We supply upper-limb modules to prosthetic workshops, which fit them to sockets they laminate themselves. Returned modules are repaired at our cost.
We need a set of six: a right electric hand steered by muscle signals, a powered elbow, a hand-locked elbow, and three cosmetic hands (right glove, right passive hand, small left hand with a long cuff).

1. 400 sets a year. Works cost about €2,200 a set; tooling under €100,000.
2. The whole set weighs 1,750 g at most.
3. Electric hand: 66 N pinch, 95 mm opening, closes within 1.1 s, carries 1 kg. Without its glove it is at most 210 mm long.
4. Its grip holds without power, but 120 N at a long fingertip must pull it open.
5. The wearer can turn the hand at the wrist through 300°, and it stays there.
6. Powered elbow: lifts 1.6 kg, hand included, 300 mm from its axis; bends from straight to 120°; holds without power; turns 160° on the upper arm. Its housing below the joint is at most 60 mm across.
7. Hand-locked elbow: steps of 25° or less from nearly straight to 115°, released by the other hand or a harness cord. Locked, it carries 50 N at the wrist. It also turns on the upper arm, against at least 3 N m.
8. Interfaces: 50 mm round wrist end on the hand's socket; 70 mm ring in the locking elbow's socket; M18 x 1.5 wrist thread for the passive hand on both forearms; 32.5 x 19.5 mm electrode windows. The electric hand must also fit the powered forearm.
9. 7.4 V supply, recharged within 10 hours from a 12 V adapter with the battery in place.
10. Worn daily. Sweat reaches whatever lies on the skin. No immersion.
11. The passive hand's fingers can be posed. The long cuff opens to let the arm in.
12. Workshops repair it with hand tools.

## Design

The brief comes down to a few loads. The hand must pinch with 66 N. The powered elbow must lift 1.6 kg × 9.81 × 0.3 m = 4.7 N m. The locked elbow must hold 50 N at the end of a 212 mm forearm, which is 10.6 N m. Mass and cost push against all three.

**One motor across the palm**

A second gearmotor for the thumb would add 74 g and another drive to its controller. I use one motor and let a link close the fingers as the thumb closes.

Where does it lie? Motor, reducer and lock together are 50 mm long. Standing along the palm, they leave under 6 mm below the knuckle axis for a bevel pair, so the knuckles would have to move outward. Lying parallel to the knuckles, the motor needs only spur gears.

The 22 mm motor drives a 104:1 planetary reducer, then 14:52 and 12:71 teeth, 2,286:1 in all. At the current limit it gives 10.9 mN m × 2,286 × 0.62 = 15.4 N m at the thumb. At 12,000 rpm the thumb turns 32°/s and covers its 29° in 0.9 s. The link turns the fingers 56° meanwhile.

The grip has to hold without power. A worm would do that, but at the 33% efficiency I expect of a worm drive the grip would halve. I put a roller lock between reducer and pinion instead. Its rollers sit in 7° wedges, so they need a friction coefficient of only tan 3.5° = 0.06. The motor pushes them free before it drives. The lock's ring sits in a tolerance ring that slips at 0.8 N m. That is 17.6 N m at the thumb, so a trapped wearer can pull the hand open. A ring of 0.7 N m would slip at the full grip's own 15.4 N m.

At full grip the sector's teeth carry 15.4 N m / 28.4 mm = 542 N, so gears and countershaft are case-hardened 16MnCr5. The countershaft's thumb-side bearing takes 60% of the sector's tooth load and 88% of the fast wheel's: 0.60 × 577 + 0.88 × 178 = 503 N. A 4 mm bore bearing is rated 350 N static, so that end gets a 5 mm one rated 670 N. When the fingers alone meet the object, the link pulls with up to 15.4 N m / 20.7 mm = 744 N. Its 8 x 3 mm section, less a 4 mm hole, sees 62 MPa.

Housing, cheeks and fingers are milled from 6061. Pockets from both sides leave a 2 mm web in the fingers' first two phalanges and save 17 g; 66 N at the tip bends a long finger there to about 23 MPa. At 400 a year die-casting tools would take tooling money that the moulded pieces need, and milling holds the bearing seats anyway. The motor cap is printed in PA12, which needs no tool.

The wrist is a hollow spigot through the cup's end wall, which a 470 N disc spring clamps between acetal washers: 0.2 × 470 N × (13 mm above + 10 mm below) = 2.2 N m of friction. The motor leads pass through the spigot, so the turn must end somewhere. A pin in a ring groove stops it at ±175°.

**An elbow that stays where it stops**

Here I accept the worm's losses, because it saves a separate brake. A 24 mm motor with a 42:1 reducer drives a single-start worm on a 28-tooth bronze wheel: 14 mN m × 1,176 × 0.33 = 5.4 N m rated, 8.1 N m at the current limit.

The worm's axis lies 15 mm behind the housing's centre. A motor in line with it would reach 27 mm from the centre and need a 58.6 mm tube, which leaves nothing for ribs or screw heads under the 60 mm limit. An equal spur pair brings the motor 10.8 mm inward, and the housing stays at 48 mm, 52.7 mm over its ribs.

The wheel slips on its hub at 11 N m, above the 8.1 N m that the current limit allows, so a fall onto the forearm spares the teeth. The 8 mm shaft drives a steel strap at each side on a 6 mm square. Half the slip torque twists each square to about 120 MPa. Two cams trip limit switches at the ends of travel, which avoids the cost of an encoder. Hardened dowels stop the straps 2° past those ends.

**The hand-locked elbow**

A friction joint holding 10.6 N m would need three times the turntable's clamping force and would creep. I use a positive lock. A 3 mm steel bolt in the forearm carries a hardened pin, which drops into one of seven notches in two hard-anodised 7075 sectors. At 16.8 mm radius the pin carries 630 N in double shear, 45 MPa. It reaches 3.2 mm into each sector and presses on the notches with only 630 N / (2 × 3 × 3.2 mm) = 33 MPa, so the sectors needn't be steel, which would weigh 56 g more. The bolt passes the moment to the shell through a 6 mm cross rod: 190 N over a 68 mm span bends it to about 155 MPa. A tension spring keeps the bolt in. The knob or the cord draws it 3.6 mm.

The turntable clamps the 70 mm lamination ring between acetal washers with 310 N: 0.2 × 310 N × 2 × 29 mm = 3.6 N m. Three disc springs in series give that force, so it falls less as the acetal creeps.

**Covers, skins, power**

Eleven ABS pieces are injection moulded: shells, elbow cup, head cover, knob, battery cases, lids, and electrode cases with their backs. Their deep walls taper so that they leave the mould. The electrode cases run at 1,600 a year and best repay their tools. Screws through ABS get a dry nylon patch, since liquid thread locker cracks it.

The three skins are 1.8 mm silicone. The passive hand has foam round five bendable steel wires and a threaded aluminium wrist block. The long cuff has a 60 mm zipper, and foam fills that hand's fingers.

Each powered module has its own 7.4 V, 750 mAh pack and a board with switch, fuse and charger. The charging socket is reached through the battery lid, and a plugged-in adapter switches the arm off. The elbow's supply pair crosses the joint in a slack loop.

**Building and repairing**

The hand builds up from the drive housing: lock, gearmotor, left cheek, countershaft, right cheek, thumb, fingers, then wrist. The elbow's gearbox is built and wired on the bench and lowered into the housing. The bushes and stop dowels then slide in from the sides, and the pivot caps keep the dowels in. Once the forearm is off and those, the shaft and four frame screws are out, the gearbox lifts out again.

**Against the brief**

- Cost: neither works cost nor tooling is costed yet, and both need quotes before release. One motor in the hand, no encoders, milled frames and a printed cap serve it.
- Mass: missed. I estimate 1,890 g against 1,750 g, with the hand alone near 530 g. The milled frame and steel gears are the price of the grip. The pocketed fingers and aluminium lock sectors already save 73 g. The skins must be lightened too, and what they can give worked out. If that is under 140 g, the buyer must say whether the set may weigh more.
- Pinch: to be tested, as the 62% efficiency is a guess. On a 12 mm object I get 15.4 N m / (42 + 1.85 × 81 mm) = 80 N, and fully open 15.4 / (60 + 2.3 × 75 mm) = 66 N. A current limit of 9.5 mN m would leave only 58 N there. The limit is set on each built hand, where it measures 66 N fully open. The motor stalls at 14 mN m, which leaves room for an efficiency down to about 48%.
- Opening: met, about 107 mm. Closing: to be tested. It takes 0.9 s at 12,000 rpm, but the motor slows as it stretches the glove. Bare length: met, 187 mm.
- Carrying 1 kg: to be tested with the lock. Hung on a long fingertip it makes at most 9.81 N × 96 mm × 2.3 = 2.2 N m at the thumb, against a lock that slips at 17.6 N m.
- Grip without power: to be tested, as the greased rollers need a friction coefficient of 0.06.
- Pulling the hand open: to be tested. The safety ring slips at 17.6 N m / (96 mm × 1.8) = 102 N, before gear friction. It must hold the grip's 15.4 N m, and may hold at most 120 N × 96 mm × 1.8 = 20.7 N m at the thumb, less that friction.
- Wrist turn: met, 350° against 300°. Staying there: not shown. It has 2.2 N m when new, against 0.8 N m from 1 kg at the thumb tip. But its single disc spring is pressed only 0.15 mm, and 0.1 mm of creep in the acetal would leave about 170 N, or 0.8 N m. Two in series would keep about 1.5 N m, and spigot and nut must make room for the second.
- Elbow lift: to be tested, as the margin is thin and rests on the 33% efficiency. The forearm's own weight brings the need to about 5 N m, against 5.4 N m. With an uncut shell the thumb tip lies about 335 mm out and the margin nearly goes.
- Elbow range: met, 135°. Upper-arm turn: met, 180°. Housing width: met, 52.7 mm.
- Elbow holding without power: to be tested. The lead angle is 4.8°, close to the friction angle of greased bronze, so vibration matters. If the loaded arm sinks when shaken, its motor needs a brake that closes without power, in a longer housing, and both add to the excess weight.
- Locking elbow: range and steps met, 2° to 132° in steps of 22° or less. Carrying 50 N: to be tested. The lock holds it at the stresses above, but the turntable's clamp resists tilting only up to 310 N × 31 mm = 9.6 N m, so at 10.6 N m the joint rocks slightly, by 3 mm at the wrist at most, where its three disc springs lie flat. A lock worked some thousand times must also show that the anodised notches last.
- Its turntable: to be tested. It has 3.6 N m when new. I expect the acetal to creep by about 0.1 mm, which would leave a single disc spring 2.4 N m. Three in series share that loss and keep about 275 N: 0.2 × 275 N × 2 × 29 mm = 3.2 N m. A joint left clamped for some weeks must show it.
- Interfaces: met, with a 50 mm wrist cup, a 70 mm ring, M18 x 1.5 in both forearms and 32 x 19 mm electrodes. The electric hand is screwed to the powered forearm's wrist ring before that ring goes into the shell, so swapping it for the passive hand means taking the ring out. It does not fit the locking forearm.
- Supply: met, 7.4 V. Charging: to be tested. The charger throttles on its own heat at 12 V, and I estimate 8 to 9 hours.
- Sweat: to be tested. Electrodes are glued all round. The hand has no seals and relies on its glove, whose fit over the frame also needs a trial.
- Daily wear: to be tested. No life is worked out yet for the gears, the roller lock, the worm wheel or the leads that flex.
- Posable fingers: met, by the 2 mm wires, but how many bends they stand is to be tested.
- Opening cuff: not shown. The zipper's closed end holds the cuff's edge together, and only 41 mm further in opens. It must be turned round, so that the edge parts too.
- Hand tools: met for the screwed modules. Glued electrodes, and pieces with pressed or glued bearings, are replaced whole. The locking elbow's knob is glued on outside the shell, so reaching the lock costs a new knob.

**To be done next**

The model that follows has no elbow brake, second wrist spring, turned zipper or lighter skins yet, and all three steps hold up its release:

1. Shake the loaded elbow with its power off and decide about the brake.
2. Work out what the skins can give, and lighten them in the model. Add the wrist spring and turn the zipper there too.
3. Get quotes for the revised set and its tooling, build it, run the other tests named above, weigh it and take any excess to the buyer.

design.py (build123d, millimetres) builds the pieces and their assembly, and ends with product, the parts list, where each made piece names the folder of its shop programs. Part 1 of 4:

FILE: design.py
"""Myoelectric prosthetic hand set: electric hand, powered elbow, locking elbow and three cosmetic hands."""
from collections import Counter, defaultdict, namedtuple
from functools import cache
from math import acos, asin, atan2, copysign, cos, degrees, dist, hypot, pi, radians, sin, sqrt, tan

from build123d import *


# ---------------------------------------------------------------- shop standards
PITCH = {2: 0.4, 2.5: 0.45, 3: 0.5, 4: 0.7, 5: 0.8, 6: 1}
CLEARANCE = {2: 2.4, 2.5: 2.9, 3: 3.4, 4: 4.5, 5: 5.5, 6: 6.6}
LEAD_IN = 0.3
PRESS = 0.03
RUNNING = 0.04
TIGHT = 0.006  # of a journal in its ball bearing
DRAFT = 1
SLIP_WASHER = 0.5
Bearing = namedtuple("Bearing", "bore outside width inner_ring flange")
F694, F625, FLANGE_T = Bearing(4, 11, 4, 6.2, 12.5), Bearing(5, 16, 5, 7.6, 18), 1
CLIPS = {3.2: (7, 0.6), 4: (9, 0.7)}  # DIN 6799, by its groove: outside, thickness
DOWN, UP = (0, 0, -1), (0, 0, 1)

# kind: drill, ream, flat (flat bottom), tap or sunk (for a countersunk screw); d of the last two is the screw's size
Holes = namedtuple("Holes", "kind d at along depth blind", defaults=(False,))


def polar(radius, angle, about=(0, 0)):
    return about[0] + radius * cos(radians(angle)), about[1] + radius * sin(radians(angle))


def turned_by(point, angle):
    return polar(hypot(*point), degrees(atan2(point[1], point[0])) + angle)


def bearing_to(a, b):
    return degrees(atan2(b[1] - a[1], b[0] - a[0]))


def level(points, z):
    return [(*point, z) for point in points]


def radial(kind, d, radius, z, angles, depth, blind=False):
    return [Holes(kind, d, [(*polar(radius, a), z)], (*polar(-1, a), 0), depth, blind) for a in angles]


# ---------------------------------------------------------------- where the modules stand
HAND = Location((-42, -116, 235), (0, 0, 21))
ELBOW = Location((67, 120, 232), (0, 0, -21))
LOCKING = Pos(-263, 85, 24.3) * Rot(0, 0, 30) * Rot(3, 0, 0)
GLOVE = Pos(236, 8, 258) * Rot(0, -1, -14) * Rot(18, 0, 0) * Rot(0, 0, 45)
PASSIVE = Pos(23, -5, 32)
ZIPPED = Location((187, -30, 0), (0, 0, -12))


def facing(x, y, z, lean, turn=0):
    return Pos(x, y, z) * Rot(0, lean, 0) * Rot(0, 0, turn) * Rot(90, 0, 0)


BOX = facing(-229, -116, 299, 13.5)
ELECTRODES = [facing(-166, -113, 401, 7, -8), facing(-133, -72, 363, 43, 25), facing(149, 190, 472, 0, -28), facing(185, 190, 434, 0, -28)]

# ---------------------------------------------------------------- the wrist face that hands and forearms share
# A passive hand screws in by its M18 x 1.5 stud. The electric hand is centred by a pilot and held by three M3 screws; its leads take the fourth place
WRIST_THREAD, STUD_PITCH, WRIST_RECESS, RECESS_DEPTH = 18, 1.5, 20.5, 3.5
WRIST_PCD, WRIST_SCREW_ANGLES, WRIST_CLOCKING = 26, (0, 90, 270), 45

# ---------------------------------------------------------------- hand: wrist
CUP_D, CUP_BORE, CUP_H, SHELF = 50, 44, 24, 4
SPIGOT_D, SPIGOT_THREAD, SPIGOT_END = 16, 12, 9.5  # friction joint
PLATE_D, PLATE_T = 52, 3
PLATE_Z = CUP_H + SLIP_WASHER
WRIST_TURN, STOP_RADIUS, STOP_GROOVE, STOP_DEPTH = 175, 21, 3, 2  # stop pin and groove
WRIST_WASHER = (SPIGOT_D + 0.4, 36)
WRIST_SPRING = (12.2, 23, 1, 1.45)
WRIST_NUT_Z = CUP_H - SHELF - SLIP_WASHER - 2.5 - WRIST_SPRING[3] - 6
WRIST_CUP = [(CUP_BORE, 0, 0.5), (CUP_D, 0, 0.8), (CUP_D, CUP_H, 0.3), (SPIGOT_D, CUP_H, LEAD_IN), (SPIGOT_D, CUP_H - SHELF), (CUP_BORE, CUP_H - SHELF, -0.4)]
CUP_SCREW_Z, CUP_SCREW_ANGLES = 16, (27, 117, 207, 297)
CUP_SCREWS = radial("tap", 3, CUP_D / 2, CUP_SCREW_Z, CUP_SCREW_ANGLES, 4)
WRIST_PLATE = [(6, SPIGOT_END, 0.5), (SPIGOT_THREAD, SPIGOT_END, 0.7), (SPIGOT_THREAD, 18), (10.6, 18), (10.6, 19.8), (SPIGOT_D - RUNNING, 19.8, LEAD_IN),
               (SPIGOT_D - RUNNING, PLATE_Z), (PLATE_D, PLATE_Z, 0.3), (PLATE_D, PLATE_Z + PLATE_T, 0.8), (6, PLATE_Z + PLATE_T, 0.5)]
FOOT_SCREWS = [(x, y) for x in (-4, 12) for y in (-12, 12)]
PLATE_HOLES = [Holes("sunk", 3, level(FOOT_SCREWS, PLATE_Z), UP, PLATE_T), Holes("ream", 2, [(-STOP_RADIUS, 0, PLATE_Z)], UP, PLATE_T)]
BASE_D, BASE_H, BASE_BORE, BASE_FLOOR, BASE_POST = 43.9, CUP_H - SHELF, 40.3, 2.5, 4  # seats on the cup's shelf and carries the controller
PAD_D, PAD_Z, PILOT_D, PILOT_Z = 34, -1.2, WRIST_RECESS - 0.1, -2.5
WRIST_BASE = [(0, PILOT_Z), (PILOT_D, PILOT_Z, LEAD_IN), (PILOT_D, PAD_Z), (PAD_D, PAD_Z, LEAD_IN), (PAD_D, 0), (BASE_D, 0, 0.4), (BASE_D, BASE_H, 0.6), (0, BASE_H)]
BASE_OUTLET, GROMMET_HOLE, GROMMET_WELL = (-14.5, 0), 7, 10
CONTROLLER = (26, 30, 1.6)  # its four plugs are pressed on from above
CONTROLLER_PLUGS = {"battery": (0, 10.9), "motor": (0, -10.9), "first": (-9.5, -1), "second": (9.5, -1)}
CONTROLLER_CORNER, PLUG_HEIGHT, CONTROLLER_SCREWS, CONTROLLER_RESTS = 3.5, 2.7, [(-9, 10.5), (9, 10.5)], [(-5, -11), (5, -11)]
BASE_BOARD = Pos(2, 0, BASE_POST) * Rot(0, 0, 90)
BASE_POSTS, BASE_RESTS = ([tuple((BASE_BOARD * Pos(*at)).position)[:2] for at in places] for places in (CONTROLLER_SCREWS, CONTROLLER_RESTS))
BASE_HOLES = [Holes("tap", 3, level([polar(WRIST_PCD / 2, a) for a in WRIST_SCREW_ANGLES], PAD_Z), UP, BASE_FLOOR - PAD_Z),
              Holes("tap", 2, level(BASE_POSTS, PAD_Z), UP, BASE_POST - PAD_Z), Holes("drill", GROMMET_HOLE, [(*BASE_OUTLET, 0)], UP, BASE_FLOOR)]
BASE_SIDE_HOLES = radial("drill", 3.1, BASE_D / 2, CUP_SCREW_Z, CUP_SCREW_ANGLES, 2.5)  # the cup's set screws pass right through its wall

# ---------------------------------------------------------------- hand: frame and drive
# The palm's frame lies on the drive axis: x toward the back of the hand, y toward the finger tips, z toward the thumb's side.
DRIVE_HEIGHT = 44
PALM = HAND * Pos(0, 0, DRIVE_HEIGHT) * Plane.YZ.location
FOOT = PLATE_Z + PLATE_T - DRIVE_HEIGHT
LEFT, RIGHT, CHEEK_T = -10.5, 23.2, 4
KNUCKLE, THUMB_PIVOT = (14, 39), (-30, 34)
FAST_MODULE, FAST_PINION, FAST_WHEEL = 0.6, 14, 52  # gear train
SLOW_MODULE, SLOW_PINION, SECTOR_TEETH = 0.8, 12, 71
SHIFT, BACKLASH = 0.3, 0.08
COUNTER = (0, FAST_MODULE * (FAST_PINION + FAST_WHEEL) / 2)
HAND_REDUCTION = 104
BARREL_R, REDUCER_SEAT, LOCK_SEAT, PINION_WAY = 13.5, 22.1, 21, 12
REDUCER_FACE, LOCK_END, WHEEL_ROOM = 10.4, 19.1, 18.8
CHEEK_SCREWS, CHEEK_DOWELS = [(-17, 0), (17, 0)], [(-8, -13), (8, -13)]
HOUSING_OUTLINE = [(14.3, FOOT + 1, 1), (19.5, -6.8, -4.2), (17, 0, 2.8), (16.3, 7.2, -4.2), (0, 0, BARREL_R),
                   (-16.3, 7.2, -4.2), (-17, 0, 2.8), (-19.5, -6.8, -4.2), (-14.3, FOOT + 1, 1)]
WIRE_WAY = 4
HOUSING_HOLES = [Holes("tap", 2.5, level(CHEEK_SCREWS, LEFT), UP, 7.5, True), Holes("tap", 2.5, level(CHEEK_SCREWS, RIGHT), DOWN, 7.5, True),
                 Holes("ream", 2, level(CHEEK_DOWELS, LEFT), UP, 3, True), Holes("ream", 2, level(CHEEK_DOWELS, RIGHT), DOWN, 3, True),
                 Holes("tap", 3, [(y, FOOT, x) for x, y in FOOT_SCREWS], (0, 1, 0), 6, True)]
REDUCER_SCREWS = [holes for z in (-3, 4) for holes in radial("tap", 3, BARREL_R, z, (55,), 3)]  # a key reaches them past the countershaft
THUMB_RANGE = (-18, 11)
LINK_THUMB, LINK_FINGER = (-15, 15), (4.8, 47)
LINK_LENGTH = dist(LINK_THUMB, LINK_FINGER)


def finger_angle(thumb):
    """How far the link turns the fingers when the thumb turns."""
    pin = polar(dist(THUMB_PIVOT, LINK_THUMB), bearing_to(THUMB_PIVOT, LINK_THUMB) + thumb, THUMB_PIVOT)
    crank, span = dist(KNUCKLE, LINK_FINGER), dist(KNUCKLE, pin)
    spread = degrees(acos((crank ** 2 + span ** 2 - LINK_LENGTH ** 2) / (2 * crank * span)))
    return bearing_to(KNUCKLE, pin) % 360 - spread - bearing_to(KNUCKLE, LINK_FINGER)


FINGER_RANGE = (finger_angle(THUMB_RANGE[1]), finger_angle(THUMB_RANGE[0]))
TIE, TIE_SPACER_D = (0, 15), 7.5
OPEN_TIE = polar(TIE[1], 90 + FINGER_RANGE[0], KNUCKLE)
CHEEK_OUTLINE = [(11, FOOT + 5.2, 5), (15.5, -1, 5), (32.5, 20, -12), (*KNUCKLE, 7.5), (-6, 48, -12), (*THUMB_PIVOT, 6.5), (-32.5, 10, -12), (-15.5, -1, 5),
                 (-11, FOOT + 5.2, 5)]
# the open fingers' tie spacer comes to lie in a horn of the left cheek, which takes the motor's stall
HORNED_OUTLINE = [*CHEEK_OUTLINE[:3], (*polar(7.3, FINGER_RANGE[0] + 25, OPEN_TIE), 3.5), (*OPEN_TIE, -TIE_SPACER_D / 2 - 0.01), *CHEEK_OUTLINE[3:]]
GUSSET_BACK, GUSSET_FROM, GUSSET_FULL, GUSSET_SIDES = -18, 8, 30, (-21, 0.5)
SHAFT_D, BUSH_D, BUSH_FLANGE = 5, 7, 0.6
MOTOR_HOLE = 22.5


def bearing_seat(bearing, at, z, along):
    """A glued seat, with a step for the bearing's flange."""
    return [Holes("ream", bearing.outside + 0.03, [(*at, z + along[2] * FLANGE_T)], along, CHEEK_T - FLANGE_T),
            Holes("flat", bearing.flange + 0.5, [(*at, z)], along, FLANGE_T, True)]


LEFT_CHEEK_HOLES = [Holes("ream", BUSH_D, [(*KNUCKLE, LEFT)], DOWN, CHEEK_T),
                    Holes("ream", BUSH_D, [(*THUMB_PIVOT, GUSSET_SIDES[1])], DOWN, GUSSET_SIDES[1] - GUSSET_SIDES[0]),
                    *bearing_seat(F694, COUNTER, LEFT, DOWN), Holes("drill", CLEARANCE[2.5], level(CHEEK_SCREWS, LEFT), DOWN, CHEEK_T),
                    Holes("ream", 2.02, level(CHEEK_DOWELS, LEFT), DOWN, CHEEK_T)]
# at full grip the countershaft puts 500 N on its right bearing, and 230 N on its left
RIGHT_CHEEK_HOLES = [Holes("ream", BUSH_D, level((KNUCKLE, THUMB_PIVOT), RIGHT), UP, CHEEK_T),
                     *bearing_seat(F625, COUNTER, RIGHT, UP), *bearing_seat(F694, (0, 0), RIGHT, UP),
                     Holes("drill", CLEARANCE[2.5], level(CHEEK_SCREWS, RIGHT), UP, CHEEK_T), Holes("ream", 2.02, level(CHEEK_DOWELS, RIGHT), UP, CHEEK_T)]
CAP_LENGTH, CAP_EAR, CAP_FLUTES = 19, 2, 20
MOTOR_CAP = [(25.4, 0), (28.2, 0), (28.2, 4), (29, 6), (29, CAP_LENGTH, -3), (0, CAP_LENGTH), (0, CAP_LENGTH - 1.4), (25.4, CAP_LENGTH - 1.4, -1)]
BUSH = [(SHAFT_D, -BUSH_FLANGE), (9, -BUSH_FLANGE), (9, 0), (BUSH_D + PRESS, 0), (BUSH_D + PRESS, CHEEK_T, LEAD_IN), (SHAFT_D, CHEEK_T, 0.2)]

# Roller lock between reducer and pinion. A spring holds each pair of rollers apart, in the wedges between the cam's ramps and the ring
LOCK_BORE, LOCK_D, LOCK_W, ROLLER_D = 16, 20, 4.2, 3
RAMP_ANGLE, WEDGE_ANGLE, ROLLER_ORBIT = 20, 7, (LOCK_BORE - ROLLER_D) / 2
RAMP_HEIGHT = round(ROLLER_ORBIT * cos(radians(WEDGE_ANGLE)) - ROLLER_D / 2, 2)
ROLLERS = [polar(ROLLER_ORBIT, a + side * (RAMP_ANGLE + WEDGE_ANGLE)) for a in (90, 270) for side in (-1, 1)]
ROLLER_SPRING_AT, ROLLER_SPRING = 6.4, (1.6, 2, 2 * ROLLERS[0][0] - ROLLER_D)  # bore, outside, fitted length: 0.5 N
COVER_T, DRIVER_T = 1.5, 2.5
LOCK_Z = LOCK_END - COVER_T - LOCK_W
LOCK_RING = [(LOCK_BORE, 0, 0.2), (LOCK_D, 0), (LOCK_D, LOCK_W, LEAD_IN), (LOCK_BORE, LOCK_W)]
SAFETY_RING = (LOCK_D, LOCK_SEAT, 4)
LOCK_COVER = [(5, 0), (LOCK_SEAT - 0.05, 0), (LOCK_SEAT - 0.05, COVER_T, LEAD_IN), (5, COVER_T, 0.2)]
LOCK_CAM_D, LOCK_CAM_W, CAM_SIDE, CAM_LUG = 15.7, 4, 3.3, 2
LOCK_DRIVER = [(0, 0), (19, 0, LEAD_IN), (19, DRIVER_T), (LOCK_CAM_D, DRIVER_T), (LOCK_CAM_D, DRIVER_T + 4, 0.2), (0, DRIVER_T + 4)]
DOG_GAPS = (9.1, 5.2)  # for the rollers and for the cam's lugs: a dog pushes its roller 0.4 out of the wedge before it meets the lug
D_SHAFT, D_FLAT = 4, 1.5


def tip_d(module, count, shift=0):
    return module * (count + 2 + 2 * shift)


PINION_Z, WHEEL_Z, WHEEL_W = (19.4, 22.9), 19.6, 3
DRIVE_PINION = [(0, LOCK_Z + 0.1), (D_SHAFT - 0.02, LOCK_Z + 0.1, LEAD_IN), (D_SHAFT - 0.02, LOCK_Z + LOCK_W), (5 - RUNNING, LOCK_Z + LOCK_W),
                (5 - RUNNING, PINION_Z[0]),
                (tip_d(FAST_MODULE, FAST_PINION, SHIFT), PINION_Z[0]), (tip_d(FAST_MODULE, FAST_PINION, SHIFT), PINION_Z[1]), (5.2, PINION_Z[1]), (5.2, RIGHT),
                (F694.bore - 0.02, RIGHT), (F694.bore - 0.02, RIGHT + CHEEK_T, LEAD_IN), (0, RIGHT + CHEEK_T)]
SECTOR_Z, SECTOR_T = 8.5, 4
SLOW_PINION_Z = (SECTOR_Z - 0.2, SECTOR_Z + SECTOR_T + 0.3)
WHEEL_HEXAGON, WHEEL_HUB_D, WHEEL_HUB_Z = 6, 11, 15  # 57 MPa on the flats at full grip
COUNTERSHAFT = [(0, LEFT - CHEEK_T), (F694.bore + TIGHT, LEFT - CHEEK_T, LEAD_IN), (F694.bore + TIGHT, LEFT), (5.6, LEFT), (5.6, LEFT + 0.6), (7, LEFT + 0.6),
                (7, SLOW_PINION_Z[0]), (tip_d(SLOW_MODULE, SLOW_PINION, SHIFT), SLOW_PINION_Z[0]),
                (tip_d(SLOW_MODULE, SLOW_PINION, SHIFT), SLOW_PINION_Z[1]), (7.8, SLOW_PINION_Z[1]), (7.8, WHEEL_HUB_Z), (6.8, WHEEL_HUB_Z),
                (6.8, RIGHT - 0.1, LEAD_IN), (F625.bore + TIGHT, RIGHT - 0.1), (F625.bore + TIGHT, RIGHT + F625.width, LEAD_IN), (0, RIGHT + F625.width)]
WHEEL = [(0, WHEEL_HUB_Z - WHEEL_Z), (WHEEL_HUB_D, WHEEL_HUB_Z - WHEEL_Z, LEAD_IN), (WHEEL_HUB_D, 0), (tip_d(FAST_MODULE, FAST_WHEEL, -SHIFT), 0),
         (tip_d(FAST_MODULE, FAST_WHEEL, -SHIFT), WHEEL_W), (0, WHEEL_W)]
WHEEL_HOLES = Holes("drill", 5.5, [(*polar(9.5, 60 * k), WHEEL_W) for k in range(6)], DOWN, WHEEL_W)
HAND_MOTOR, HAND_REDUCER = (22, 23), (22, 18)  # diameter, length

# ---------------------------------------------------------------- hand: fingers and thumb
FINGER_W, FINGER_PITCH, FINGER_EDGE, LUG_W = 10, 19, 2, 4.4
INDEX, MIDDLE, RING, LITTLE = (17.5 - FINGER_PITCH * k for k in range(4))
# centre lines from the pivot: root, bends, and the middle of the rubber tip
LONG_FINGER = [(0, 0), (0, 50), (-5, 72), (-19, 94)]
RING_FINGER = [(0, 0), (0, 45), (-4, 66), (-13, 82)]
LITTLE_FINGER = [(0, 0), (0, 32), (-4, 53), (-12, 70)]
THUMB = [(0, 0), (-29.5, 21), (-36, 52)]
FINGER_DEPTHS, THUMB_DEPTHS = (12, 12, 10.5, 9.5), (13, 11.5, 11)
TIP, SLEEVE = (10.6, 10.2, 14, 4.5), (12.8, 12.8, 33, 5)  # depth, width, length, edge radius
TIP_PEG, SLEEVE_PEG = (6, 6, 9.5), (7, 7, 27)
FINGER_HOLES = [Holes("ream", SHAFT_D, [(0, 0, FINGER_W / 2)], DOWN, FINGER_W), Holes("drill", 4.1, [(*TIE, FINGER_W / 2)], DOWN, FINGER_W)]
CREASE_D, CREASE_DEPTH = 2, 0.5
HOLLOW_R, HOLLOW_FROM, HOLLOW_END, HOLLOW_WEB = 3, 24, 6, 2  # pockets that lighten the fingers


def creases(line):
    """A shallow seam across the inside of each of a finger's bends."""
    spots = [polar((depth + CREASE_D) / 2 - CREASE_DEPTH, (bearing_to(a, b) + bearing_to(b, c)) / 2 + 90, b)
             for a, b, c, depth in zip(line, line[1:], line[2:], FINGER_DEPTHS[1:])]
    return Holes("drill", CREASE_D, level(spots, FINGER_W / 2), DOWN, FINGER_W)


LONG_HOLES = [*FINGER_HOLES, Holes("flat", 7.5, [(*TIE, FINGER_W / 2)], DOWN, 4, True), creases(LONG_FINGER)]
RING_HOLES = [*FINGER_HOLES, creases(RING_FINGER)]
LITTLE_HOLES = [FINGER_HOLES[0], Holes("tap", 4, [(*TIE, FINGER_W / 2)], DOWN, FINGER_W), creases(LITTLE_FINGER)]
LUG_TOP = 6.5
BLOCK_W, PIN_D = FINGER_PITCH - FINGER_W, 4
CLEVIS, CLEVIS_FLOOR = (1.7, BLOCK_W - SECTOR_T), -4.9  # the link lies between two ears, on a hardened dowel
BLOCK_EAR = (LINK_FINGER[0] - KNUCKLE[0], LINK_FINGER[1] - KNUCKLE[1])
BLOCK_OUTLINE = [(0, 0, 5.5), (*TIE, 4.6)]
EAR_OUTLINE = [*BLOCK_OUTLINE, (*BLOCK_EAR, 4.2)]
BLOCK_HOLES = [Holes("ream", SHAFT_D, [(0, 0, 0)], UP, BLOCK_W), Holes("drill", 4.1, [(*TIE, 0)], UP, BLOCK_W),
               Holes("ream", PIN_D - 0.02, [(*BLOCK_EAR, 0)], UP, BLOCK_W)]
BLOCK_SET_SCREW = Holes("tap", 3, [(BLOCK_OUTLINE[0][2], 0, BLOCK_W / 2)], (-1, 0, 0), 4)
THUMB_SCREWS = [polar(r, bearing_to(*THUMB[:2])) for r in (10, 19)]
THUMB_HOLES = [FINGER_HOLES[0], Holes("tap", 3, level(THUMB_SCREWS, FINGER_W / 2), DOWN, FINGER_W)]
THUMB_SET_SCREW = Holes("tap", 3, [(0, -THUMB_DEPTHS[0] / 2, 0)], (0, 1, 0), 5)
MESH = bearing_to(THUMB_PIVOT, COUNTER)  # the sector's x points at the countershaft
SECTOR_SPAN = (-27.5, 21.5)
SECTOR_PIN = polar(dist(THUMB_PIVOT, LINK_THUMB), bearing_to(THUMB_PIVOT, LINK_THUMB) - MESH)
SECTOR_SCREWS = [turned_by(p, -MESH) for p in THUMB_SCREWS]
SECTOR_HOLES = [Holes("ream", SHAFT_D, [(0, 0, 0)], UP, SECTOR_T), Holes("ream", PIN_D - 0.02, [(*SECTOR_PIN, 0)], UP, SECTOR_T),
                Holes("sunk", 3, level(SECTOR_SCREWS, 0), UP, SECTOR_T)]
LINK_W, LINK_T = 8, 3
LINK_HOLES = Holes("ream", PIN_D + RUNNING, [(0, 0, LINK_T), (LINK_LENGTH, 0, LINK_T)], DOWN, LINK_T)
PIN_GRIP, PIN_HEAD, PIN_GROOVE, PIN_END = LINK_T + 0.3, 1.2, 3.2, -SECTOR_T - 1.8
LINK_PIN = [(0, PIN_END), (PIN_D, PIN_END, LEAD_IN), (PIN_D, -SECTOR_T - 0.65), (PIN_GROOVE, -SECTOR_T - 0.65), (PIN_GROOVE, -SECTOR_T), (PIN_D, -SECTOR_T),
            (PIN_D, PIN_GRIP), (6.2, PIN_GRIP), (6.2, PIN_GRIP + PIN_HEAD, LEAD_IN), (0, PIN_GRIP + PIN_HEAD)]


def pivot_shaft(length):
    """Tapped M3 at z = 0, and grooved for a DIN 6799 size 4 clip at the other end."""
    d = SHAFT_D - RUNNING
    return [(0, 0), (d, 0, LEAD_IN), (d, length), (4, length), (4, length + 0.75), (d, length + 0.75), (d, length + 2, LEAD_IN), (0, length + 2)]


def sleeve(bore, outside, length):
    return [(bore, 0), (outside, 0, 0.2), (outside, length, 0.2), (bore, length, 0.2)]


KNUCKLE_SHAFT_Z, THUMB_SHAFT_Z = LITTLE - LUG_W / 2, RIGHT + CHEEK_T + 0.1
KNUCKLE_SHAFT = pivot_shaft(THUMB_SHAFT_Z - KNUCKLE_SHAFT_Z)
THUMB_SHAFT = pivot_shaft(THUMB_SHAFT_Z - GUSSET_SIDES[0] + 0.1)
SHAFT_TAP = Holes("tap", 3, [(0, 0, 0)], UP, 7, True)
KNUCKLE_SPACER, KNUCKLE_COLLAR, TIE_SPACER = sleeve(5.1, 9, FINGER_PITCH - LUG_W), sleeve(5.1, 8, 3.3), sleeve(4.2, TIE_SPACER_D, BLOCK_W)
THUMB_SPACER_Z = GUSSET_SIDES[1] + BUSH_FLANGE + 0.1
THUMB_SPACER = sleeve(5.1, 10, SECTOR_Z - THUMB_SPACER_Z)

# ---------------------------------------------------------------- powered elbow: x to the front, z up the forearm
ELBOW_HEIGHT, PIVOT_X, ELBOW_RANGE, TURNTABLE_RANGE = 65, 5, 135, 90
HOUSING_D, HOUSING_BORE, RIB_CORNER, RIB_R, RIB_BLEND, LUG_R = 48, 44.8, (10, 20), 4, 6.3, 14
COLLAR_THREAD, HOUSING_FOOT, RIB_FROM, LIP_BORE, LIP_TOP = 45, 5.6, 12, 33, 7.6
MOTOR_PLATE_Z, LOWER_BORE = 43, 43.4  # the gearbox stands on a shoulder
RIB_D = 2 * (hypot(*RIB_CORNER) + RIB_R) + 0.3
ELBOW_HOUSING = [(LIP_BORE, HOUSING_FOOT), (COLLAR_THREAD, HOUSING_FOOT, 0.7), (COLLAR_THREAD, RIB_FROM - 1.8), (43.6, RIB_FROM - 1.8), (43.6, RIB_FROM),
                 (RIB_D, RIB_FROM), (RIB_D, ELBOW_HEIGHT + LUG_R), (HOUSING_BORE, ELBOW_HEIGHT + LUG_R), (HOUSING_BORE, MOTOR_PLATE_Z),
                 (LOWER_BORE, MOTOR_PLATE_Z), (LOWER_BORE, 17), (39.5, 14), (39.5, LIP_TOP, -0.4), (LIP_BORE, LIP_TOP)]
TURN_STOP_RADIUS, TURN_STOP_W, TURN_STOP_ARC, TURN_STOP_TOP = 16.7, 3, 10, 7.4  # lug on the socket plate
COLLAR_D, SOCKET_FACE, SOCKET_TOP = 51, -1, 3.4
COLLAR = [(36, 0.2), (COLLAR_D, 0.2, 1), (COLLAR_D, RIB_FROM, 0.8), (COLLAR_THREAD, RIB_FROM), (COLLAR_THREAD, 3.5), (45.2, 3.5), (45.2, 1.5), (36, 1.5, LEAD_IN)]
SPANNER_HOLES = radial("flat", 3, COLLAR_D / 2, 3, (120, 300), 1.5, True)
SOCKET_PLATE = [(0, SOCKET_FACE), (36 - 0.08, SOCKET_FACE, LEAD_IN), (36 - 0.08, 2), (43, 2), (43, SOCKET_TOP), (0, SOCKET_TOP)]
# The collar is screwed home on its shoulder. A wave spring then presses the plate with 650 N between a phenolic washer and a steel shim: 6.5 N m
TURNTABLE_WASHER = (37, 43)
WAVE_SPRING = (37, 43.5, HOUSING_FOOT - SOCKET_TOP - SLIP_WASHER)  # bore, outside, fitted height
SOCKET_OUTLET, BOOT_HOLE, BOOT_WELL, BOOT_SEAT = (-4, -9.5), 10, 13, 1.6  # the leads' plugs pass this hole, and a slit boot closes it
SOCKET_HOLES = [Holes("tap", 4, level([polar(12.5, a) for a in (70, 190, 310)], SOCKET_TOP), DOWN, SOCKET_TOP - SOCKET_FACE),
                Holes("drill", BOOT_HOLE, [(*SOCKET_OUTLET, BOOT_SEAT)], DOWN, BOOT_SEAT - SOCKET_FACE),
                Holes("flat", BOOT_WELL, [(*SOCKET_OUTLET, SOCKET_TOP)], DOWN, SOCKET_TOP - BOOT_SEAT, True)]
# Worm drive: the rated lift puts 340 N on the throated wheel's teeth, and 70 MPa at their roots
WORM_MODULE, WORM_WHEEL_TEETH, WORM_D, WORM_WHEEL_W, WORM_WHEEL_BORE = 1, 28, 12, 9, 20
WORM_LEAD, WORM_WHEEL_D, WORM_TIP = round(pi * WORM_MODULE, 3), WORM_MODULE * WORM_WHEEL_TEETH, WORM_D + 2 * WORM_MODULE
WORM_CENTRES = (WORM_WHEEL_D + WORM_D) / 2  # one start: the lead angle of 4.8 degrees holds the arm without power
WORM_X, WORM_WHEEL_TIP = PIVOT_X - WORM_CENTRES, WORM_WHEEL_D + 3 * WORM_MODULE
SPUR_MODULE, SPUR_TEETH, SPUR_W = 0.6, 18, 3.5
MOTOR_X = WORM_X + SPUR_MODULE * SPUR_TEETH
ELBOW_REDUCTION, ELBOW_MOTOR, ELBOW_REDUCER, REDUCER_PILOT = 42, (24, 24), (22, 13), (10, 1.5)
MOTOR_PLATE_T, FRAME_TOP, FRAME_D = 2.5, 80, HOUSING_BORE - 0.1
FRAME_Z = MOTOR_PLATE_Z + MOTOR_PLATE_T
# The worm is pinned on its shaft between two thrust bearings. Both bushes lie in one reamed bore of the frame, and bear 6 MPa at the rated lift
WORM_SHAFT_D, WORM_LENGTH, WORM_PLAY, THRUST, WORM_BUSH_D, WORM_BUSH_W = 6, 12, 0.05, (6, 12, 4.5), 8, 4.5
WORM_WINDOW = [ELBOW_HEIGHT + side * (WORM_LENGTH / 2 + THRUST[2]) for side in (-1, 1)]
WINDOW_FLOOR = WORM_X + WORM_TIP / 2 + 1
WORM_BUSH = sleeve(WORM_SHAFT_D, WORM_BUSH_D + PRESS, WORM_BUSH_W)
WORM_SPAN = [ELBOW_HEIGHT + side * (WORM_LENGTH / 2 - WORM_PLAY) for side in (-1, 1)]
WORM_GROOVE, WORM_CHAMFER = (0.74, 1.25 * WORM_MODULE), 2.3  # width at the root, depth under the pitch line; the chamfers trim the thread's thin ends
WORM = [(WORM_SHAFT_D, WORM_SPAN[0]), (WORM_TIP, WORM_SPAN[0], WORM_CHAMFER), (WORM_TIP, WORM_SPAN[1], WORM_CHAMFER), (WORM_SHAFT_D, WORM_SPAN[1], LEAD_IN)]
WHEEL_GAP = [(7.25, 0.45, 0.1), (6, 0.84, 0.2), (4.8, 1.5, 0.35)]  # from the worm's axis, half width, and its flare 30 degrees round the worm
WORM_PIN_D, WORM_PIN_Z = 1.5, WORM_SPAN[0] + 1.5
WORM_PIN_HOLE = Holes("drill", WORM_PIN_D, [(-WORM_TIP / 2, 0, WORM_PIN_Z)], (1, 0, 0), WORM_TIP)
SPUR_Z, SPUR_ROOM_TOP = FRAME_Z + 0.2, WORM_WINDOW[0] - WORM_BUSH_W
WORM_SHAFT = [(0, SPUR_Z), (tip_d(SPUR_MODULE, SPUR_TEETH), SPUR_Z), (tip_d(SPUR_MODULE, SPUR_TEETH), SPUR_Z + SPUR_W), (WORM_SHAFT_D - 0.03, SPUR_Z + SPUR_W),
              (WORM_SHAFT_D - 0.03, FRAME_TOP, 0.5), (0, FRAME_TOP)]
SPUR_GEAR = [(0, 0), (tip_d(SPUR_MODULE, SPUR_TEETH), 0), (tip_d(SPUR_MODULE, SPUR_TEETH), SPUR_W), (0, SPUR_W)]
ELBOW_SHAFT_D, KEY, KEY_LENGTH, KEY_TOP, KEYWAY_W, KEYWAY_TOP = 8, 3, 22, 5.2, 3.04, 5.4  # the key is one size up, for the aluminium hub
# Overload clutch: the wheel slips on its hub at 11 N m, in a tolerance ring. The limit cams sit on the hub, so they keep their setting
CLUTCH_RING, HUB_D, HUB_HALF, HUB_FLANGE = (18, WORM_WHEEL_BORE, 8), 14, 12.8, (22, 0.8)
HUB_SHOULDER = WORM_WHEEL_W / 2
WHEEL_HUB = [(ELBOW_SHAFT_D + 0.02, -HUB_HALF), (HUB_D, -HUB_HALF, LEAD_IN), (HUB_D, -HUB_SHOULDER - HUB_FLANGE[1]), (HUB_FLANGE[0], -HUB_SHOULDER - HUB_FLANGE[1]),
             (HUB_FLANGE[0], -HUB_SHOULDER), (WORM_WHEEL_BORE - 0.05, -HUB_SHOULDER), (WORM_WHEEL_BORE - 0.05, HUB_SHOULDER - CLUTCH_RING[2]),
             (CLUTCH_RING[0], HUB_SHOULDER - CLUTCH_RING[2]), (CLUTCH_RING[0], HUB_SHOULDER, LEAD_IN), (HUB_D, HUB_SHOULDER), (HUB_D, HUB_HALF, LEAD_IN),
             (ELBOW_SHAFT_D + 0.02, HUB_HALF, LEAD_IN)]
GEAR_FRAME = [(0, FRAME_Z), (FRAME_D, FRAME_Z, 0.5), (FRAME_D, ELBOW_HEIGHT), (43, ELBOW_HEIGHT), (43, FRAME_TOP, 1.5), (0, FRAME_TOP)]
# The hub lies in a notch of the bay's floor until the shaft comes. Leads pass in a channel at the front
BAY_BACK, BAY_HALF, BAY_FLOOR, SADDLE_W, SADDLE_FLOOR = -8.5, 13.4, 59.2, 8, 57.5
WHEEL_SLOT, WHEEL_SLOT_HALF, WHEEL_SLOT_FLOOR, LEAD_CHANNEL = (-9, 15.5), 5.5, 52, (18, 8.5)
SWITCH_WALL, CAM_SLOT_HALF, DIODE_ROOM_TOP = 7.5, 10.8, 48.3
FRAME_SCREW_ANGLES, FRAME_SCREW_Z = (35, 135, 225, 325), 57
PLATE_SCREWS, PLATE_DOWELS = [(-4, -17.5), (-4, 17.5)], [(-13, -13), (-13, 13)]
COVER_SCREWS = [(-9, -14.5), (-9, 14.5)]
# The switches stand under the shaft. A lobe trips its switch one degree before the end of the range: with the cover off and the arm at that end,
# the cam's set screw points straight up, and the cam is turned until the switch clicks. The lobe's slow rise takes up the switch's scatter in height
SWITCH_DROP, SWITCH_SIZE, SWITCH_HOLES = 9.9, (6.5, 5.8, 12.8), [(5, -3.25), (5, 3.25)]
CAM_R, CAM_W, LOBE_OFFSET, LOBE_R, LOBE_LEAD, CAM_BOSS = 8.5, 5, 4.8, 5, 20, (8, 2.6)
PLUNGER_FREE, PLUNGER_TRAVEL = 8.8, 0.6
KEY_ANGLE = ELBOW_RANGE / 2 - 90
CAM_BORE = Holes("ream", HUB_D + 0.04, [(0, 0, CAM_W)], DOWN, CAM_W)
CAM_SCREW = radial("tap", 3, sum(CAM_BOSS), CAM_W / 2, (90 - KEY_ANGLE,), 4)
SWITCH_SPOTS = [(PIVOT_X + along, ELBOW_HEIGHT - SWITCH_DROP - down) for down, along in SWITCH_HOLES]
SWITCH_SCREWS = [Holes("tap", 2, [(x, side * SWITCH_WALL, z) for x, z in SWITCH_SPOTS], (0, -side, 0), SWITCH_WALL - WHEEL_SLOT_HALF) for side in (-1, 1)]
SWITCH_WELLS = [Holes("drill", 4.5, [(x, side * FRAME_D / 2, z) for x, z in SWITCH_SPOTS], (0, -side, 0), FRAME_D / 2 - BAY_HALF + 1) for side in (-1, 1)]
FRAME_HOLES = [Holes("tap", 2.5, level(PLATE_SCREWS, FRAME_Z), UP, 4.5, True), Holes("ream", 2, level(PLATE_DOWELS, FRAME_Z), UP, 3.5, True),
               Holes("tap", 2.5, level(COVER_SCREWS, FRAME_TOP), DOWN, 5, True), Holes("ream", WORM_BUSH_D, [(WORM_X, 0, FRAME_TOP)], DOWN, FRAME_TOP - FRAME_Z)]
FRAME_SIDE_HOLES = radial("tap", 2.5, FRAME_D / 2, FRAME_SCREW_Z, FRAME_SCREW_ANGLES, 4, True)
HOUSING_SIDE_HOLES = radial("drill", CLEARANCE[2.5], HOUSING_D / 2, FRAME_SCREW_Z, FRAME_SCREW_ANGLES, 3)
# The shaft runs in two flanged bushes, which slide through the housing's lugs into the frame and so dowel the two together
ELBOW_BUSH_D, BUSH_END, STRAP_Y = 11, HUB_HALF + 0.1, 24.8
ELBOW_BUSH = [(ELBOW_SHAFT_D, BUSH_END), (ELBOW_BUSH_D - 0.02, BUSH_END, LEAD_IN), (ELBOW_BUSH_D - 0.02, HOUSING_D / 2), (15, HOUSING_D / 2), (15, STRAP_Y - 0.1),
              (ELBOW_SHAFT_D, STRAP_Y - 0.1, LEAD_IN)]
HARD_STOP, HARD_STOP_R, OVERTRAVEL, STOP_PIN_LENGTH = -90 - ELBOW_RANGE / 2, 10.6, 2, 10  # pin in the strap's slot
# The stop pins slide through the lugs into the frame like the bushes, and the pivot caps keep them in
STOP_PIN_AT, STOP_PIN_FOOT, STOP_PIN_SEAT = polar(HARD_STOP_R, HARD_STOP, (PIVOT_X, ELBOW_HEIGHT)), 17, 3.02


def side_holes(y, bush_depth, pin_d, pin_depth, blind=False):
    """For the bush and the stop pin, from each side."""
    return [[Holes("ream", ELBOW_BUSH_D, [(PIVOT_X, side * y, ELBOW_HEIGHT)], (0, -side, 0), bush_depth),
             Holes("ream", pin_d, [(STOP_PIN_AT[0], side * y, STOP_PIN_AT[1])], (0, -side, 0), pin_depth, blind)] for side in (-1, 1)]


LUG_HOLES = side_holes(HOUSING_D / 2, 5, 3.05, 3.5)
FRAME_CROSS_HOLES = side_holes(FRAME_D / 2, FRAME_D / 2 - BAY_HALF, STOP_PIN_SEAT, FRAME_D / 2 - STOP_PIN_FOOT, True)
MOTOR_PLATE_D, PLATE_FRONT, POST_X, POST_LENGTH = FRAME_D - 0.1, 12.5, (5.5, 9.5), 10
REDUCER_HOLES, BOARD_Z = [(0, -8.5), (0, 8.5)], MOTOR_PLATE_Z - 18
ELBOW_BOARD = Plane((POST_X[1], 0, BOARD_Z), x_dir=(0, 1, 0), z_dir=(1, 0, 0)).location
MOTOR_PLATE_HOLES = [Holes("sunk", 2.5, [(MOTOR_X + x, y, FRAME_Z) for x, y in REDUCER_HOLES], DOWN, MOTOR_PLATE_T),
                     Holes("drill", CLEARANCE[2.5], level(PLATE_SCREWS, FRAME_Z), DOWN, MOTOR_PLATE_T),
                     Holes("ream", 2.02, level(PLATE_DOWELS, FRAME_Z), DOWN, MOTOR_PLATE_T),
                     Holes("ream", REDUCER_PILOT[0] + 0.03, [(MOTOR_X, 0, FRAME_Z)], DOWN, MOTOR_PLATE_T)]
POST_HOLES = Holes("tap", 2, [(POST_X[1], x, BOARD_Z + y) for x, y in CONTROLLER_SCREWS], (-1, 0, 0), POST_X[1] - POST_X[0])
STRAP_T, STRAP_W, STRAP_EYE, STRAP_BEND, STRAP_ANGLE, STRAP_LENGTH, STRAP_RADIUS = 2.5, 10, 14, 16, 5, 68, 5
STRAP_SCREWS, SHAFT_FLATS = (23, 42, 61), 6  # each strap sits on a square of the shaft
FLATS_FROM, SHAFT_END = STRAP_Y, STRAP_Y + STRAP_T - 0.1
ELBOW_SHAFT = [(0, -SHAFT_END), (ELBOW_SHAFT_D - 0.03, -SHAFT_END, LEAD_IN), (ELBOW_SHAFT_D - 0.03, SHAFT_END, LEAD_IN), (0, SHAFT_END)]
ELBOW_SHAFT_TAPS = [Holes("tap", 3, [(0, 0, side * SHAFT_END)], (0, 0, -side), 6, True) for side in (-1, 1)]
PIVOT_CAP = [(3.4, 0), (28, 0), (28, 3, 0.8), (18.5, 3), (18.5, 3.8, 0.4), (6.8, 3.8), (3.4, 2.1)]
COVER_GAP, COVER_H, COVER_R, COVER_WALL, COVER_NOTCH = 0.4, 22, 12, 1.6, 16
COVER_INLET, INLET_D = (16.5, -6.5), 6  # the battery lead's plug passes it
SHELL_WALL, SHELL_LENGTH = 2.3, 205
# z, back, front, half width, fullness, x of the widest line
FOREARM_ROWS = [(0, -31, 25, 31.2, 2.9, 3), (54, -27.5, 21.5, 27.6, 2.9, 2), (115, -24.5, 20, 22.7, 2.25, -1), (150, -23, 19, 21, 2, -2),
                (SHELL_LENGTH, -21.5, 17.5, 19.5, 2, -2)]
PIVOT_NOTCH = 17
CROOK = [(8, 15), (8.5, 30), (11.5, 47), (16.5, 61)]  # from the pivot
WRIST_RING_D, WRIST_RING_H, LEAD_NOTCH = 34.3, 16, (14.5, 6)
WRIST_RING_Z = SHELL_LENGTH - WRIST_RING_H
WRIST_RING = [(WRIST_THREAD, 0), (WRIST_RING_D, 0, 0.5), (WRIST_RING_D, WRIST_RING_H, 0.5), (WRIST_RECESS, WRIST_RING_H, LEAD_IN),
              (WRIST_RECESS, WRIST_RING_H - RECESS_DEPTH), (WRIST_THREAD, WRIST_RING_H - RECESS_DEPTH)]
WRIST_RING_HOLES = radial("tap", 3, WRIST_RING_D / 2, WRIST_RING_H - 5, (20, 110, 200, 290), 4.5, True)
HAND_SCREW_HOLES = Holes("drill", CLEARANCE[3], level([polar(WRIST_PCD / 2, WRIST_CLOCKING + a) for a in WRIST_SCREW_ANGLES], WRIST_RING_H), DOWN, WRIST_RING_H)
FOREARM = ELBOW * Pos(0, 0, ELBOW_HEIGHT)
PIVOT = FOREARM * Pos(PIVOT_X, 0, 0)
HOLDER_IN_SHELL = Plane((17.5, 0, 110), x_dir=(0, -1, 0), z_dir=(1, 0, 0)).location
HOLDER = FOREARM * HOLDER_IN_SHELL

# ---------------------------------------------------------------- locking elbow: origin on the pivot, x along the forearm
CUP_TOP = 38
ELBOW_CUP_ROWS = [(-22, -14, -1, 8, 2, -7), (-20, -21, 5, 17, 2, -7), (-15, -27.5, 11, 26, 2, -6), (-8, -31.5, 16, 32, 2, -4), (0, -33.6, 21, 34.1, 2, -2),
                  (10, -34.6, 27, 34.6, 2, -1), (22, -35.2, 32.5, 35, 2, -0.4), (CUP_TOP, -35.7, 35.7, 35.7, 2, 0)]
ELBOW_CUP_ROOM = [(-19.4, -15, -1, 9, 2, -7), (-17, -21, 5, 18, 2, -7), (-13, -26, 9.5, 25, 2, -6), (-7, -29.3, 14, 29.9, 2, -4),
                  (0.5, -31.2, 18.5, 31.7, 2, -2),
                  (11, -32.2, 24.8, 32.2, 2, -1), (23, -32.8, 30.4, 32.6, 2, -0.4), (CUP_TOP + 1, -33.4, 33.6, 33.4, 2, 0)]
LOCK_NOTCHES = (-88, -66, -44, -22, 0, 21, 42)  # a bolt between two notched sectors
LOCK_RANGE = (LOCK_NOTCHES[0], LOCK_NOTCHES[-1])
LOCK_SECTOR_R, LOCK_PIN_R, LOCK_PIN_D, LOCK_SECTOR_Y, LOCK_SECTOR_T = 18.5, 16.8, 3, 1.8, 5
BOLT_T, BOLT_TRAVEL, BOLT_TOP, BOLT_BOTTOM = 3, 3.6, 3.2, -8
STOP_HORN_R, STOP_HORN_W = 21.5, 5  # the end notches' outer flanks run on as horns, which stop the drawn bolt's pin
CUP_SLOT_W, CUP_SLOT_ROOM = 16, 0.5
AXLE_D, AXLE_HALF = 8, 35.4
AXLE = [(0, -AXLE_HALF), (AXLE_D - 0.1, -AXLE_HALF, LEAD_IN), (AXLE_D - 0.1, AXLE_HALF, LEAD_IN), (0, AXLE_HALF)]
AXLE_TAPS = [Holes("tap", 5, [(0, 0, side * AXLE_HALF)], (0, 0, -side), 8.5, True) for side in (-1, 1)]
# The rod passes right through both walls of the shell, and is clipped inside them. It is plain where the bolt bears: 160 MPa with 5 kg on the wrist
ROD_AT, ROD_HALF, ROD_D, ROD_ROOM, ROD_GROOVE = (56, -2), 36.8, 6, 34.2, 4
SPRING_Y, ROD_CLIP = 5.5, 33.4
GUIDE_ROD = [(0, -ROD_HALF), (ROD_D, -ROD_HALF, 0.8), (ROD_D, -ROD_CLIP), (ROD_GROOVE, -ROD_CLIP), (ROD_GROOVE, 0.75 - ROD_CLIP), (ROD_D, 0.75 - ROD_CLIP),
             (ROD_D, ROD_CLIP - 0.75), (ROD_GROOVE, ROD_CLIP - 0.75), (ROD_GROOVE, ROD_CLIP), (ROD_D, ROD_CLIP), (ROD_D, ROD_HALF, 0.8), (0, ROD_HALF)]
KNOB_X, KNOB_Z, KNOB_SIZE = 117, 40.3, (24, 9.6, 6)
KNOB_STEM, TANG_W, TANG_TOP = (10.8, 6.8, 10), 7, 35.4
SPRING_PIN, CORD_EYE = (88, -2), (42, -2.5)
BOLT_HOLES = [Holes("ream", d, [(*at, BOLT_T)], DOWN, BOLT_T) for d, at in ((LOCK_PIN_D - PRESS, (LOCK_PIN_R, 0)), (LOCK_PIN_D, SPRING_PIN))]
LOCK_SPRING = dict(wire=0.7, outer=7.5, active_coils=15, free_length=23.5, fitted_length=SPRING_PIN[0] - ROD_AT[0] - ROD_D / 2 - LOCK_PIN_D / 2)
TABLE_T, SECTOR_POSTS = 3, (-15, 15)  # turntable
TABLE_Z = CUP_TOP - TABLE_T
TURNTABLE = [(0, TABLE_Z - 5), (13, TABLE_Z - 5, LEAD_IN), (13, TABLE_Z), (65.6, TABLE_Z, 0.5), (65.6, CUP_TOP + 0.1), (0, CUP_TOP + 0.1)]
DISC_PIN = (0, -16)
TURNTABLE_HOLES = [Holes("sunk", 3, [(x, side * (LOCK_SECTOR_Y + LOCK_SECTOR_T / 2), CUP_TOP + 0.1) for side in (1, -1) for x in SECTOR_POSTS], DOWN,
                         TABLE_T + 0.1), Holes("ream", 3 - PRESS, [(*DISC_PIN, CUP_TOP + 0.1)], DOWN, TABLE_T + 0.1),
                   Holes("tap", 6, [(0, 0, CUP_TOP + 0.1)], DOWN, TABLE_T + 5.1)]
LOCK_SECTOR_HOLES = [Holes("ream", AXLE_D, [(0, 0, LOCK_SECTOR_T)], DOWN, LOCK_SECTOR_T),
                     Holes("tap", 3, [(x, TABLE_Z, LOCK_SECTOR_T / 2) for x in SECTOR_POSTS], (0, -1, 0), 6, True)]
RING_Z, RING_D, RING_H, RING_FLANGE, RING_BORE = CUP_TOP + 0.1 + SLIP_WASHER, 70, 14.5, 2, 52
LAMINATION_RING = [(RING_BORE, 0, LEAD_IN), (RING_D, 0, 0.4), (RING_D, RING_H, 0.5), (65, RING_H, 0.4), (65, RING_FLANGE, -0.4), (RING_BORE, RING_FLANGE)]
RING_WASHER = (RING_BORE + 0.4, 63)
DISC_TOP, DISC_FOOT = 9, -0.3
DISC_RELIEF_D, DISC_RELIEF_Z = 49, DISC_FOOT + 0.5  # the disc's middle stays clear of the turntable when the spring dishes it
RING_SPRING = (6.2, 12, 0.5, 0.6)  # three in series: 310 N, and 3.6 N m of friction
CLAMP_DISC = [(6.6, DISC_RELIEF_Z), (DISC_RELIEF_D, DISC_RELIEF_Z, -0.3), (DISC_RELIEF_D, DISC_FOOT),
              (RING_BORE - 0.1, DISC_FOOT, 0.2), (RING_BORE - 0.1, RING_FLANGE + SLIP_WASHER), (64.4, RING_FLANGE + SLIP_WASHER),
              (64.4, DISC_TOP, 0.4), (14, DISC_TOP), (14, 3), (6.6, 3)]
DISC_HOLES = Holes("flat", 3.1, [(*DISC_PIN, DISC_FOOT)], UP, 3.5, True)
# the shell's own z runs along the forearm, its x upward
LOCKING_LENGTH = 212

LOCKING_ROWS = [(-10, -24, 44.5, 38.8, 3.4, 0), (40, -23.2, 43.7, 38, 3.2, 3), (75, -22, 42.5, 35.4, 2.6, 6), (110, -19.2, 39.8, 31, 2.2, 9),
                (145, -17.2, 38, 27.6, 2, 10.4), (LOCKING_LENGTH, -15.2, 36, 25.6, 2, 10.4)]
LOCKING_SHELL = LOCKING * Plane((0, 0, 0), x_dir=(0, 0, 1), z_dir=(1, 0, 0)).location
LOCKING_EYE, LOCKING_EDGE = 8.5, [(21, 38), (29, 52), (38, 61), (46, 63)]
HEEL_NOTCH = (30.5, 25)  # half width, length; room for the cup when the arm is straight
CORD_HOLES = [(-7, 77), (7, 75)]
WRIST_PLUG_H = 8  # takes a passive hand's stud
WRIST_PLUG = [(WRIST_THREAD, -7), (25, -7, 0.5), (25, 0), (46.95, 0, 0.5), (46.52, WRIST_PLUG_H, 0.5), (WRIST_RECESS, WRIST_PLUG_H, LEAD_IN),
              (WRIST_RECESS, WRIST_PLUG_H - RECESS_DEPTH), (WRIST_THREAD, WRIST_PLUG_H - RECESS_DEPTH)]

# ---------------------------------------------------------------- batteries and electrodes: z out of the face
Case = namedtuple("Case", "flange tub")
WIDE_CASE, SLIM_CASE = Case((45, 88), (39, 71)), Case((30, 76), (30, 76))
CASE_DEPTH, CASE_WALL, LID_T, CATCH_Z, CATCH_W, BARB = 18.5, 1.6, 1.8, -9, 10, 0.5
PACK, PACK_PAD = (25, 44, 14), (20, 36, 1.5)
PACK_PLUG, OUTLET_PLUG = (7.4, -5), (-7.4, -5)  # on the switch board, and under it
SWITCH_BOARD, SWITCH_BOARD_Z, ROW_PITCH = (24, 17, 1.6), -8.2, 8.3
ROW_Y, BOARD_SCREW_Y = 4.5, -2.1
ELECTRODE, ELECTRODE_R, ELECTRODE_WALL = (19, 32, 6.5), 4.5, 1.4
BAR, BAR_PITCH, BAR_PAD, BAR_COLLAR = (9, 4, 4.5), 10.2, 0.6, 1  # the board rests on collars round the bars, which leave room for its solder joints
ELECTRODE_BOARD, TRIMMER_AT, LEAD_PADS, TRIMMER_HOLE = (15, 27, 0.8), (-4.3, 0), (0, -5.1), 2.6
BOOT_D, BOOT_Z = 3.4, 2.1
BATTERY_NOSE = 5.6  # the battery's plug is too thick for an electrode's socket

# ---------------------------------------------------------------- cosmetic hands
# Each has rows for the palm (z, x from, x to, y from, y to, hollow), for four fingers and for the thumb (x, y, z, width, depth).
SKIN = 1.8
GLOVE_ROWS = (
    ((0, -29, 29, -29, 28, 0), (27, -28, 28, -26, 26, 0), (55, -29, 29, -24, 26, 0), (76, -34, 39, -25, 28, 0), (99, -38, 35, -17, 30, 7),
     (118, -39, 31, -4, 31, 6)),
    (((-30, 11, 134, 17, 25), (-31, 7, 147, 16.5, 17.5), (-32, 2, 158, 15.5, 16), (-32, -4, 169, 13, 13), (-31, -7, 175, 8, 8)),
     ((-13, 15, 139, 16, 26), (-14, 13, 154, 15, 16), (-14, 9, 167, 15, 15.5), (-14, 2, 179, 14.5, 14), (-14, -1, 186, 9.5, 9)),
     ((4, 18, 139, 16, 26), (5, 15, 154, 15.5, 16), (5, 9, 168, 15.5, 16), (5, -1, 184, 15.5, 14.5), (5, -4, 192, 10, 9.5)),
     ((21, 20, 135, 17, 23), (24, 16, 150, 15, 16), (24, 8, 164, 15, 15.5), (24, -5, 179, 15.5, 14.5), (24, -11, 186, 10, 9.5))),
    ((25.5, -24, 104, 31, 38), (24, -35, 123, 22, 22), (24, -43, 140, 19.5, 20), (24, -49, 153, 16, 15), (24, -53, 160, 9, 8)))
PASSIVE_ROWS = (
    ((0, -27, 27, -20, 20, 0), (14, -30, 29, -21, 20, 0), (33, -37, 38, -24, 19, 0), (57, -44, 36, -24, 17, 6), (78, -47, 28, -19, 15, 4)),
    (((-38, -3, 92, 15, 23), (-40, -5, 108, 14, 14.5), (-39, -8, 122, 13, 13.5), (-36, -13, 137, 12, 11.5), (-34, -16, 144, 8.5, 8)),
     ((-22, -2, 99, 15, 25), (-22, -3, 116, 14, 14.5), (-22, -6, 135, 13.5, 14), (-20, -13, 156, 13, 12), (-19, -18, 166, 9, 8.5)),
     ((-4, -2, 105, 17, 25), (-5, -2, 121, 15.5, 16), (-5, -5, 140, 14.5, 15), (-3, -13, 164, 13.5, 12.5), (-1, -18, 174, 9.5, 9)),
     ((16, -2, 101, 18, 24), (17, -3, 119, 15.5, 16), (17, -6, 136, 14, 14.5), (19, -12, 155, 13.5, 12.5), (20, -17, 165, 9.5, 9))),
    ((37, -16, 64, 28, 29), (39, -21, 84, 18, 19), (38, -25, 102, 17.5, 18), (38, -28, 116, 14, 13), (39, -30, 124, 8, 7)))
ZIPPED_ROWS = (
    ((0, -38, 38, -35, 35, 0), (28, -34, 32, -30, 30, 0), (57, -29, 27, -24, 24, 0), (79, -27, 24, -20, 20, 0), (97, -30, 29, -23, 19, 0),
     (118, -36, 32, -23, 17, 5), (137, -38, 26, -18, 15, 4)),
    (((-30, -3, 149, 14, 22), (-31, -5, 164, 13, 13.5), (-30, -8, 174, 12.5, 13), (-29, -12, 185, 11.5, 11), (-29, -15, 191, 8, 7.5)),
     ((-16, -2, 154, 14, 24), (-17, -3, 169, 13, 13.5), (-17, -6, 183, 13, 13), (-15, -12, 198, 12.5, 12), (-14, -17, 207, 9, 8.5)),
     ((-1, -2, 157, 15, 24), (-1, -2, 171, 14, 14.5), (-1, -5, 184, 14, 14), (0, -11, 200, 13.5, 12.5), (0, -16, 210, 9.5, 9)),
     ((16, -2, 154, 16, 23), (16, -3, 168, 14.5, 15), (16, -6, 180, 13.5, 14), (16, -11, 193, 12.5, 12), (17, -15, 201, 9, 8.5))),
    ((30, -16, 120, 27, 27), (32, -24, 134, 18.5, 19), (31, -28, 146, 16.5, 17), (31, -31, 156, 14, 13), (32, -33, 163, 8, 7)))
# lines of the palm and the wrist, each through three points (x, z) on the front
LINE_D, LINE_DEPTH = 2, 0.4
SKIN_LINES = {GLOVE_ROWS: (((-26, 62), (-19, 62), (-10, 63)), ((-26, 58), (-19, 58), (-10, 59))),
              PASSIVE_ROWS: (((-33, 70), (-11, 80), (6, 96)), ((-23, 64), (-6, 74), (14, 88)), ((14, 79), (4, 64), (0, 41))),
              ZIPPED_ROWS: (((7, 151), (-8, 140), (-29, 134)), ((18, 146), (4, 138), (-12, 125)), ((16, 138), (0, 122), (-5, 99)))}
STUD_THREAD, BLOCK_D, BLOCK_H, WIRE_D, WIRE_BEND, WIRE_SEAT = 12, 30, 17, 2, 6, 6  # wire skeleton
WRIST_BLOCK = [(STUD_THREAD, 0), (BLOCK_D, 0, 0.5), (BLOCK_D, 4), (BLOCK_D - 3, 4), (BLOCK_D - 3, 7), (BLOCK_D, 7), (BLOCK_D, BLOCK_H, 0.5),
               (STUD_THREAD, BLOCK_H)]
WIRE_FEET = [polar(10.5, a) for a in (185, 135, 90, 45, -15)]
BLOCK_WIRE_HOLES = Holes("flat", WIRE_D + 0.05, level(WIRE_FEET, BLOCK_H), DOWN, WIRE_SEAT, True)
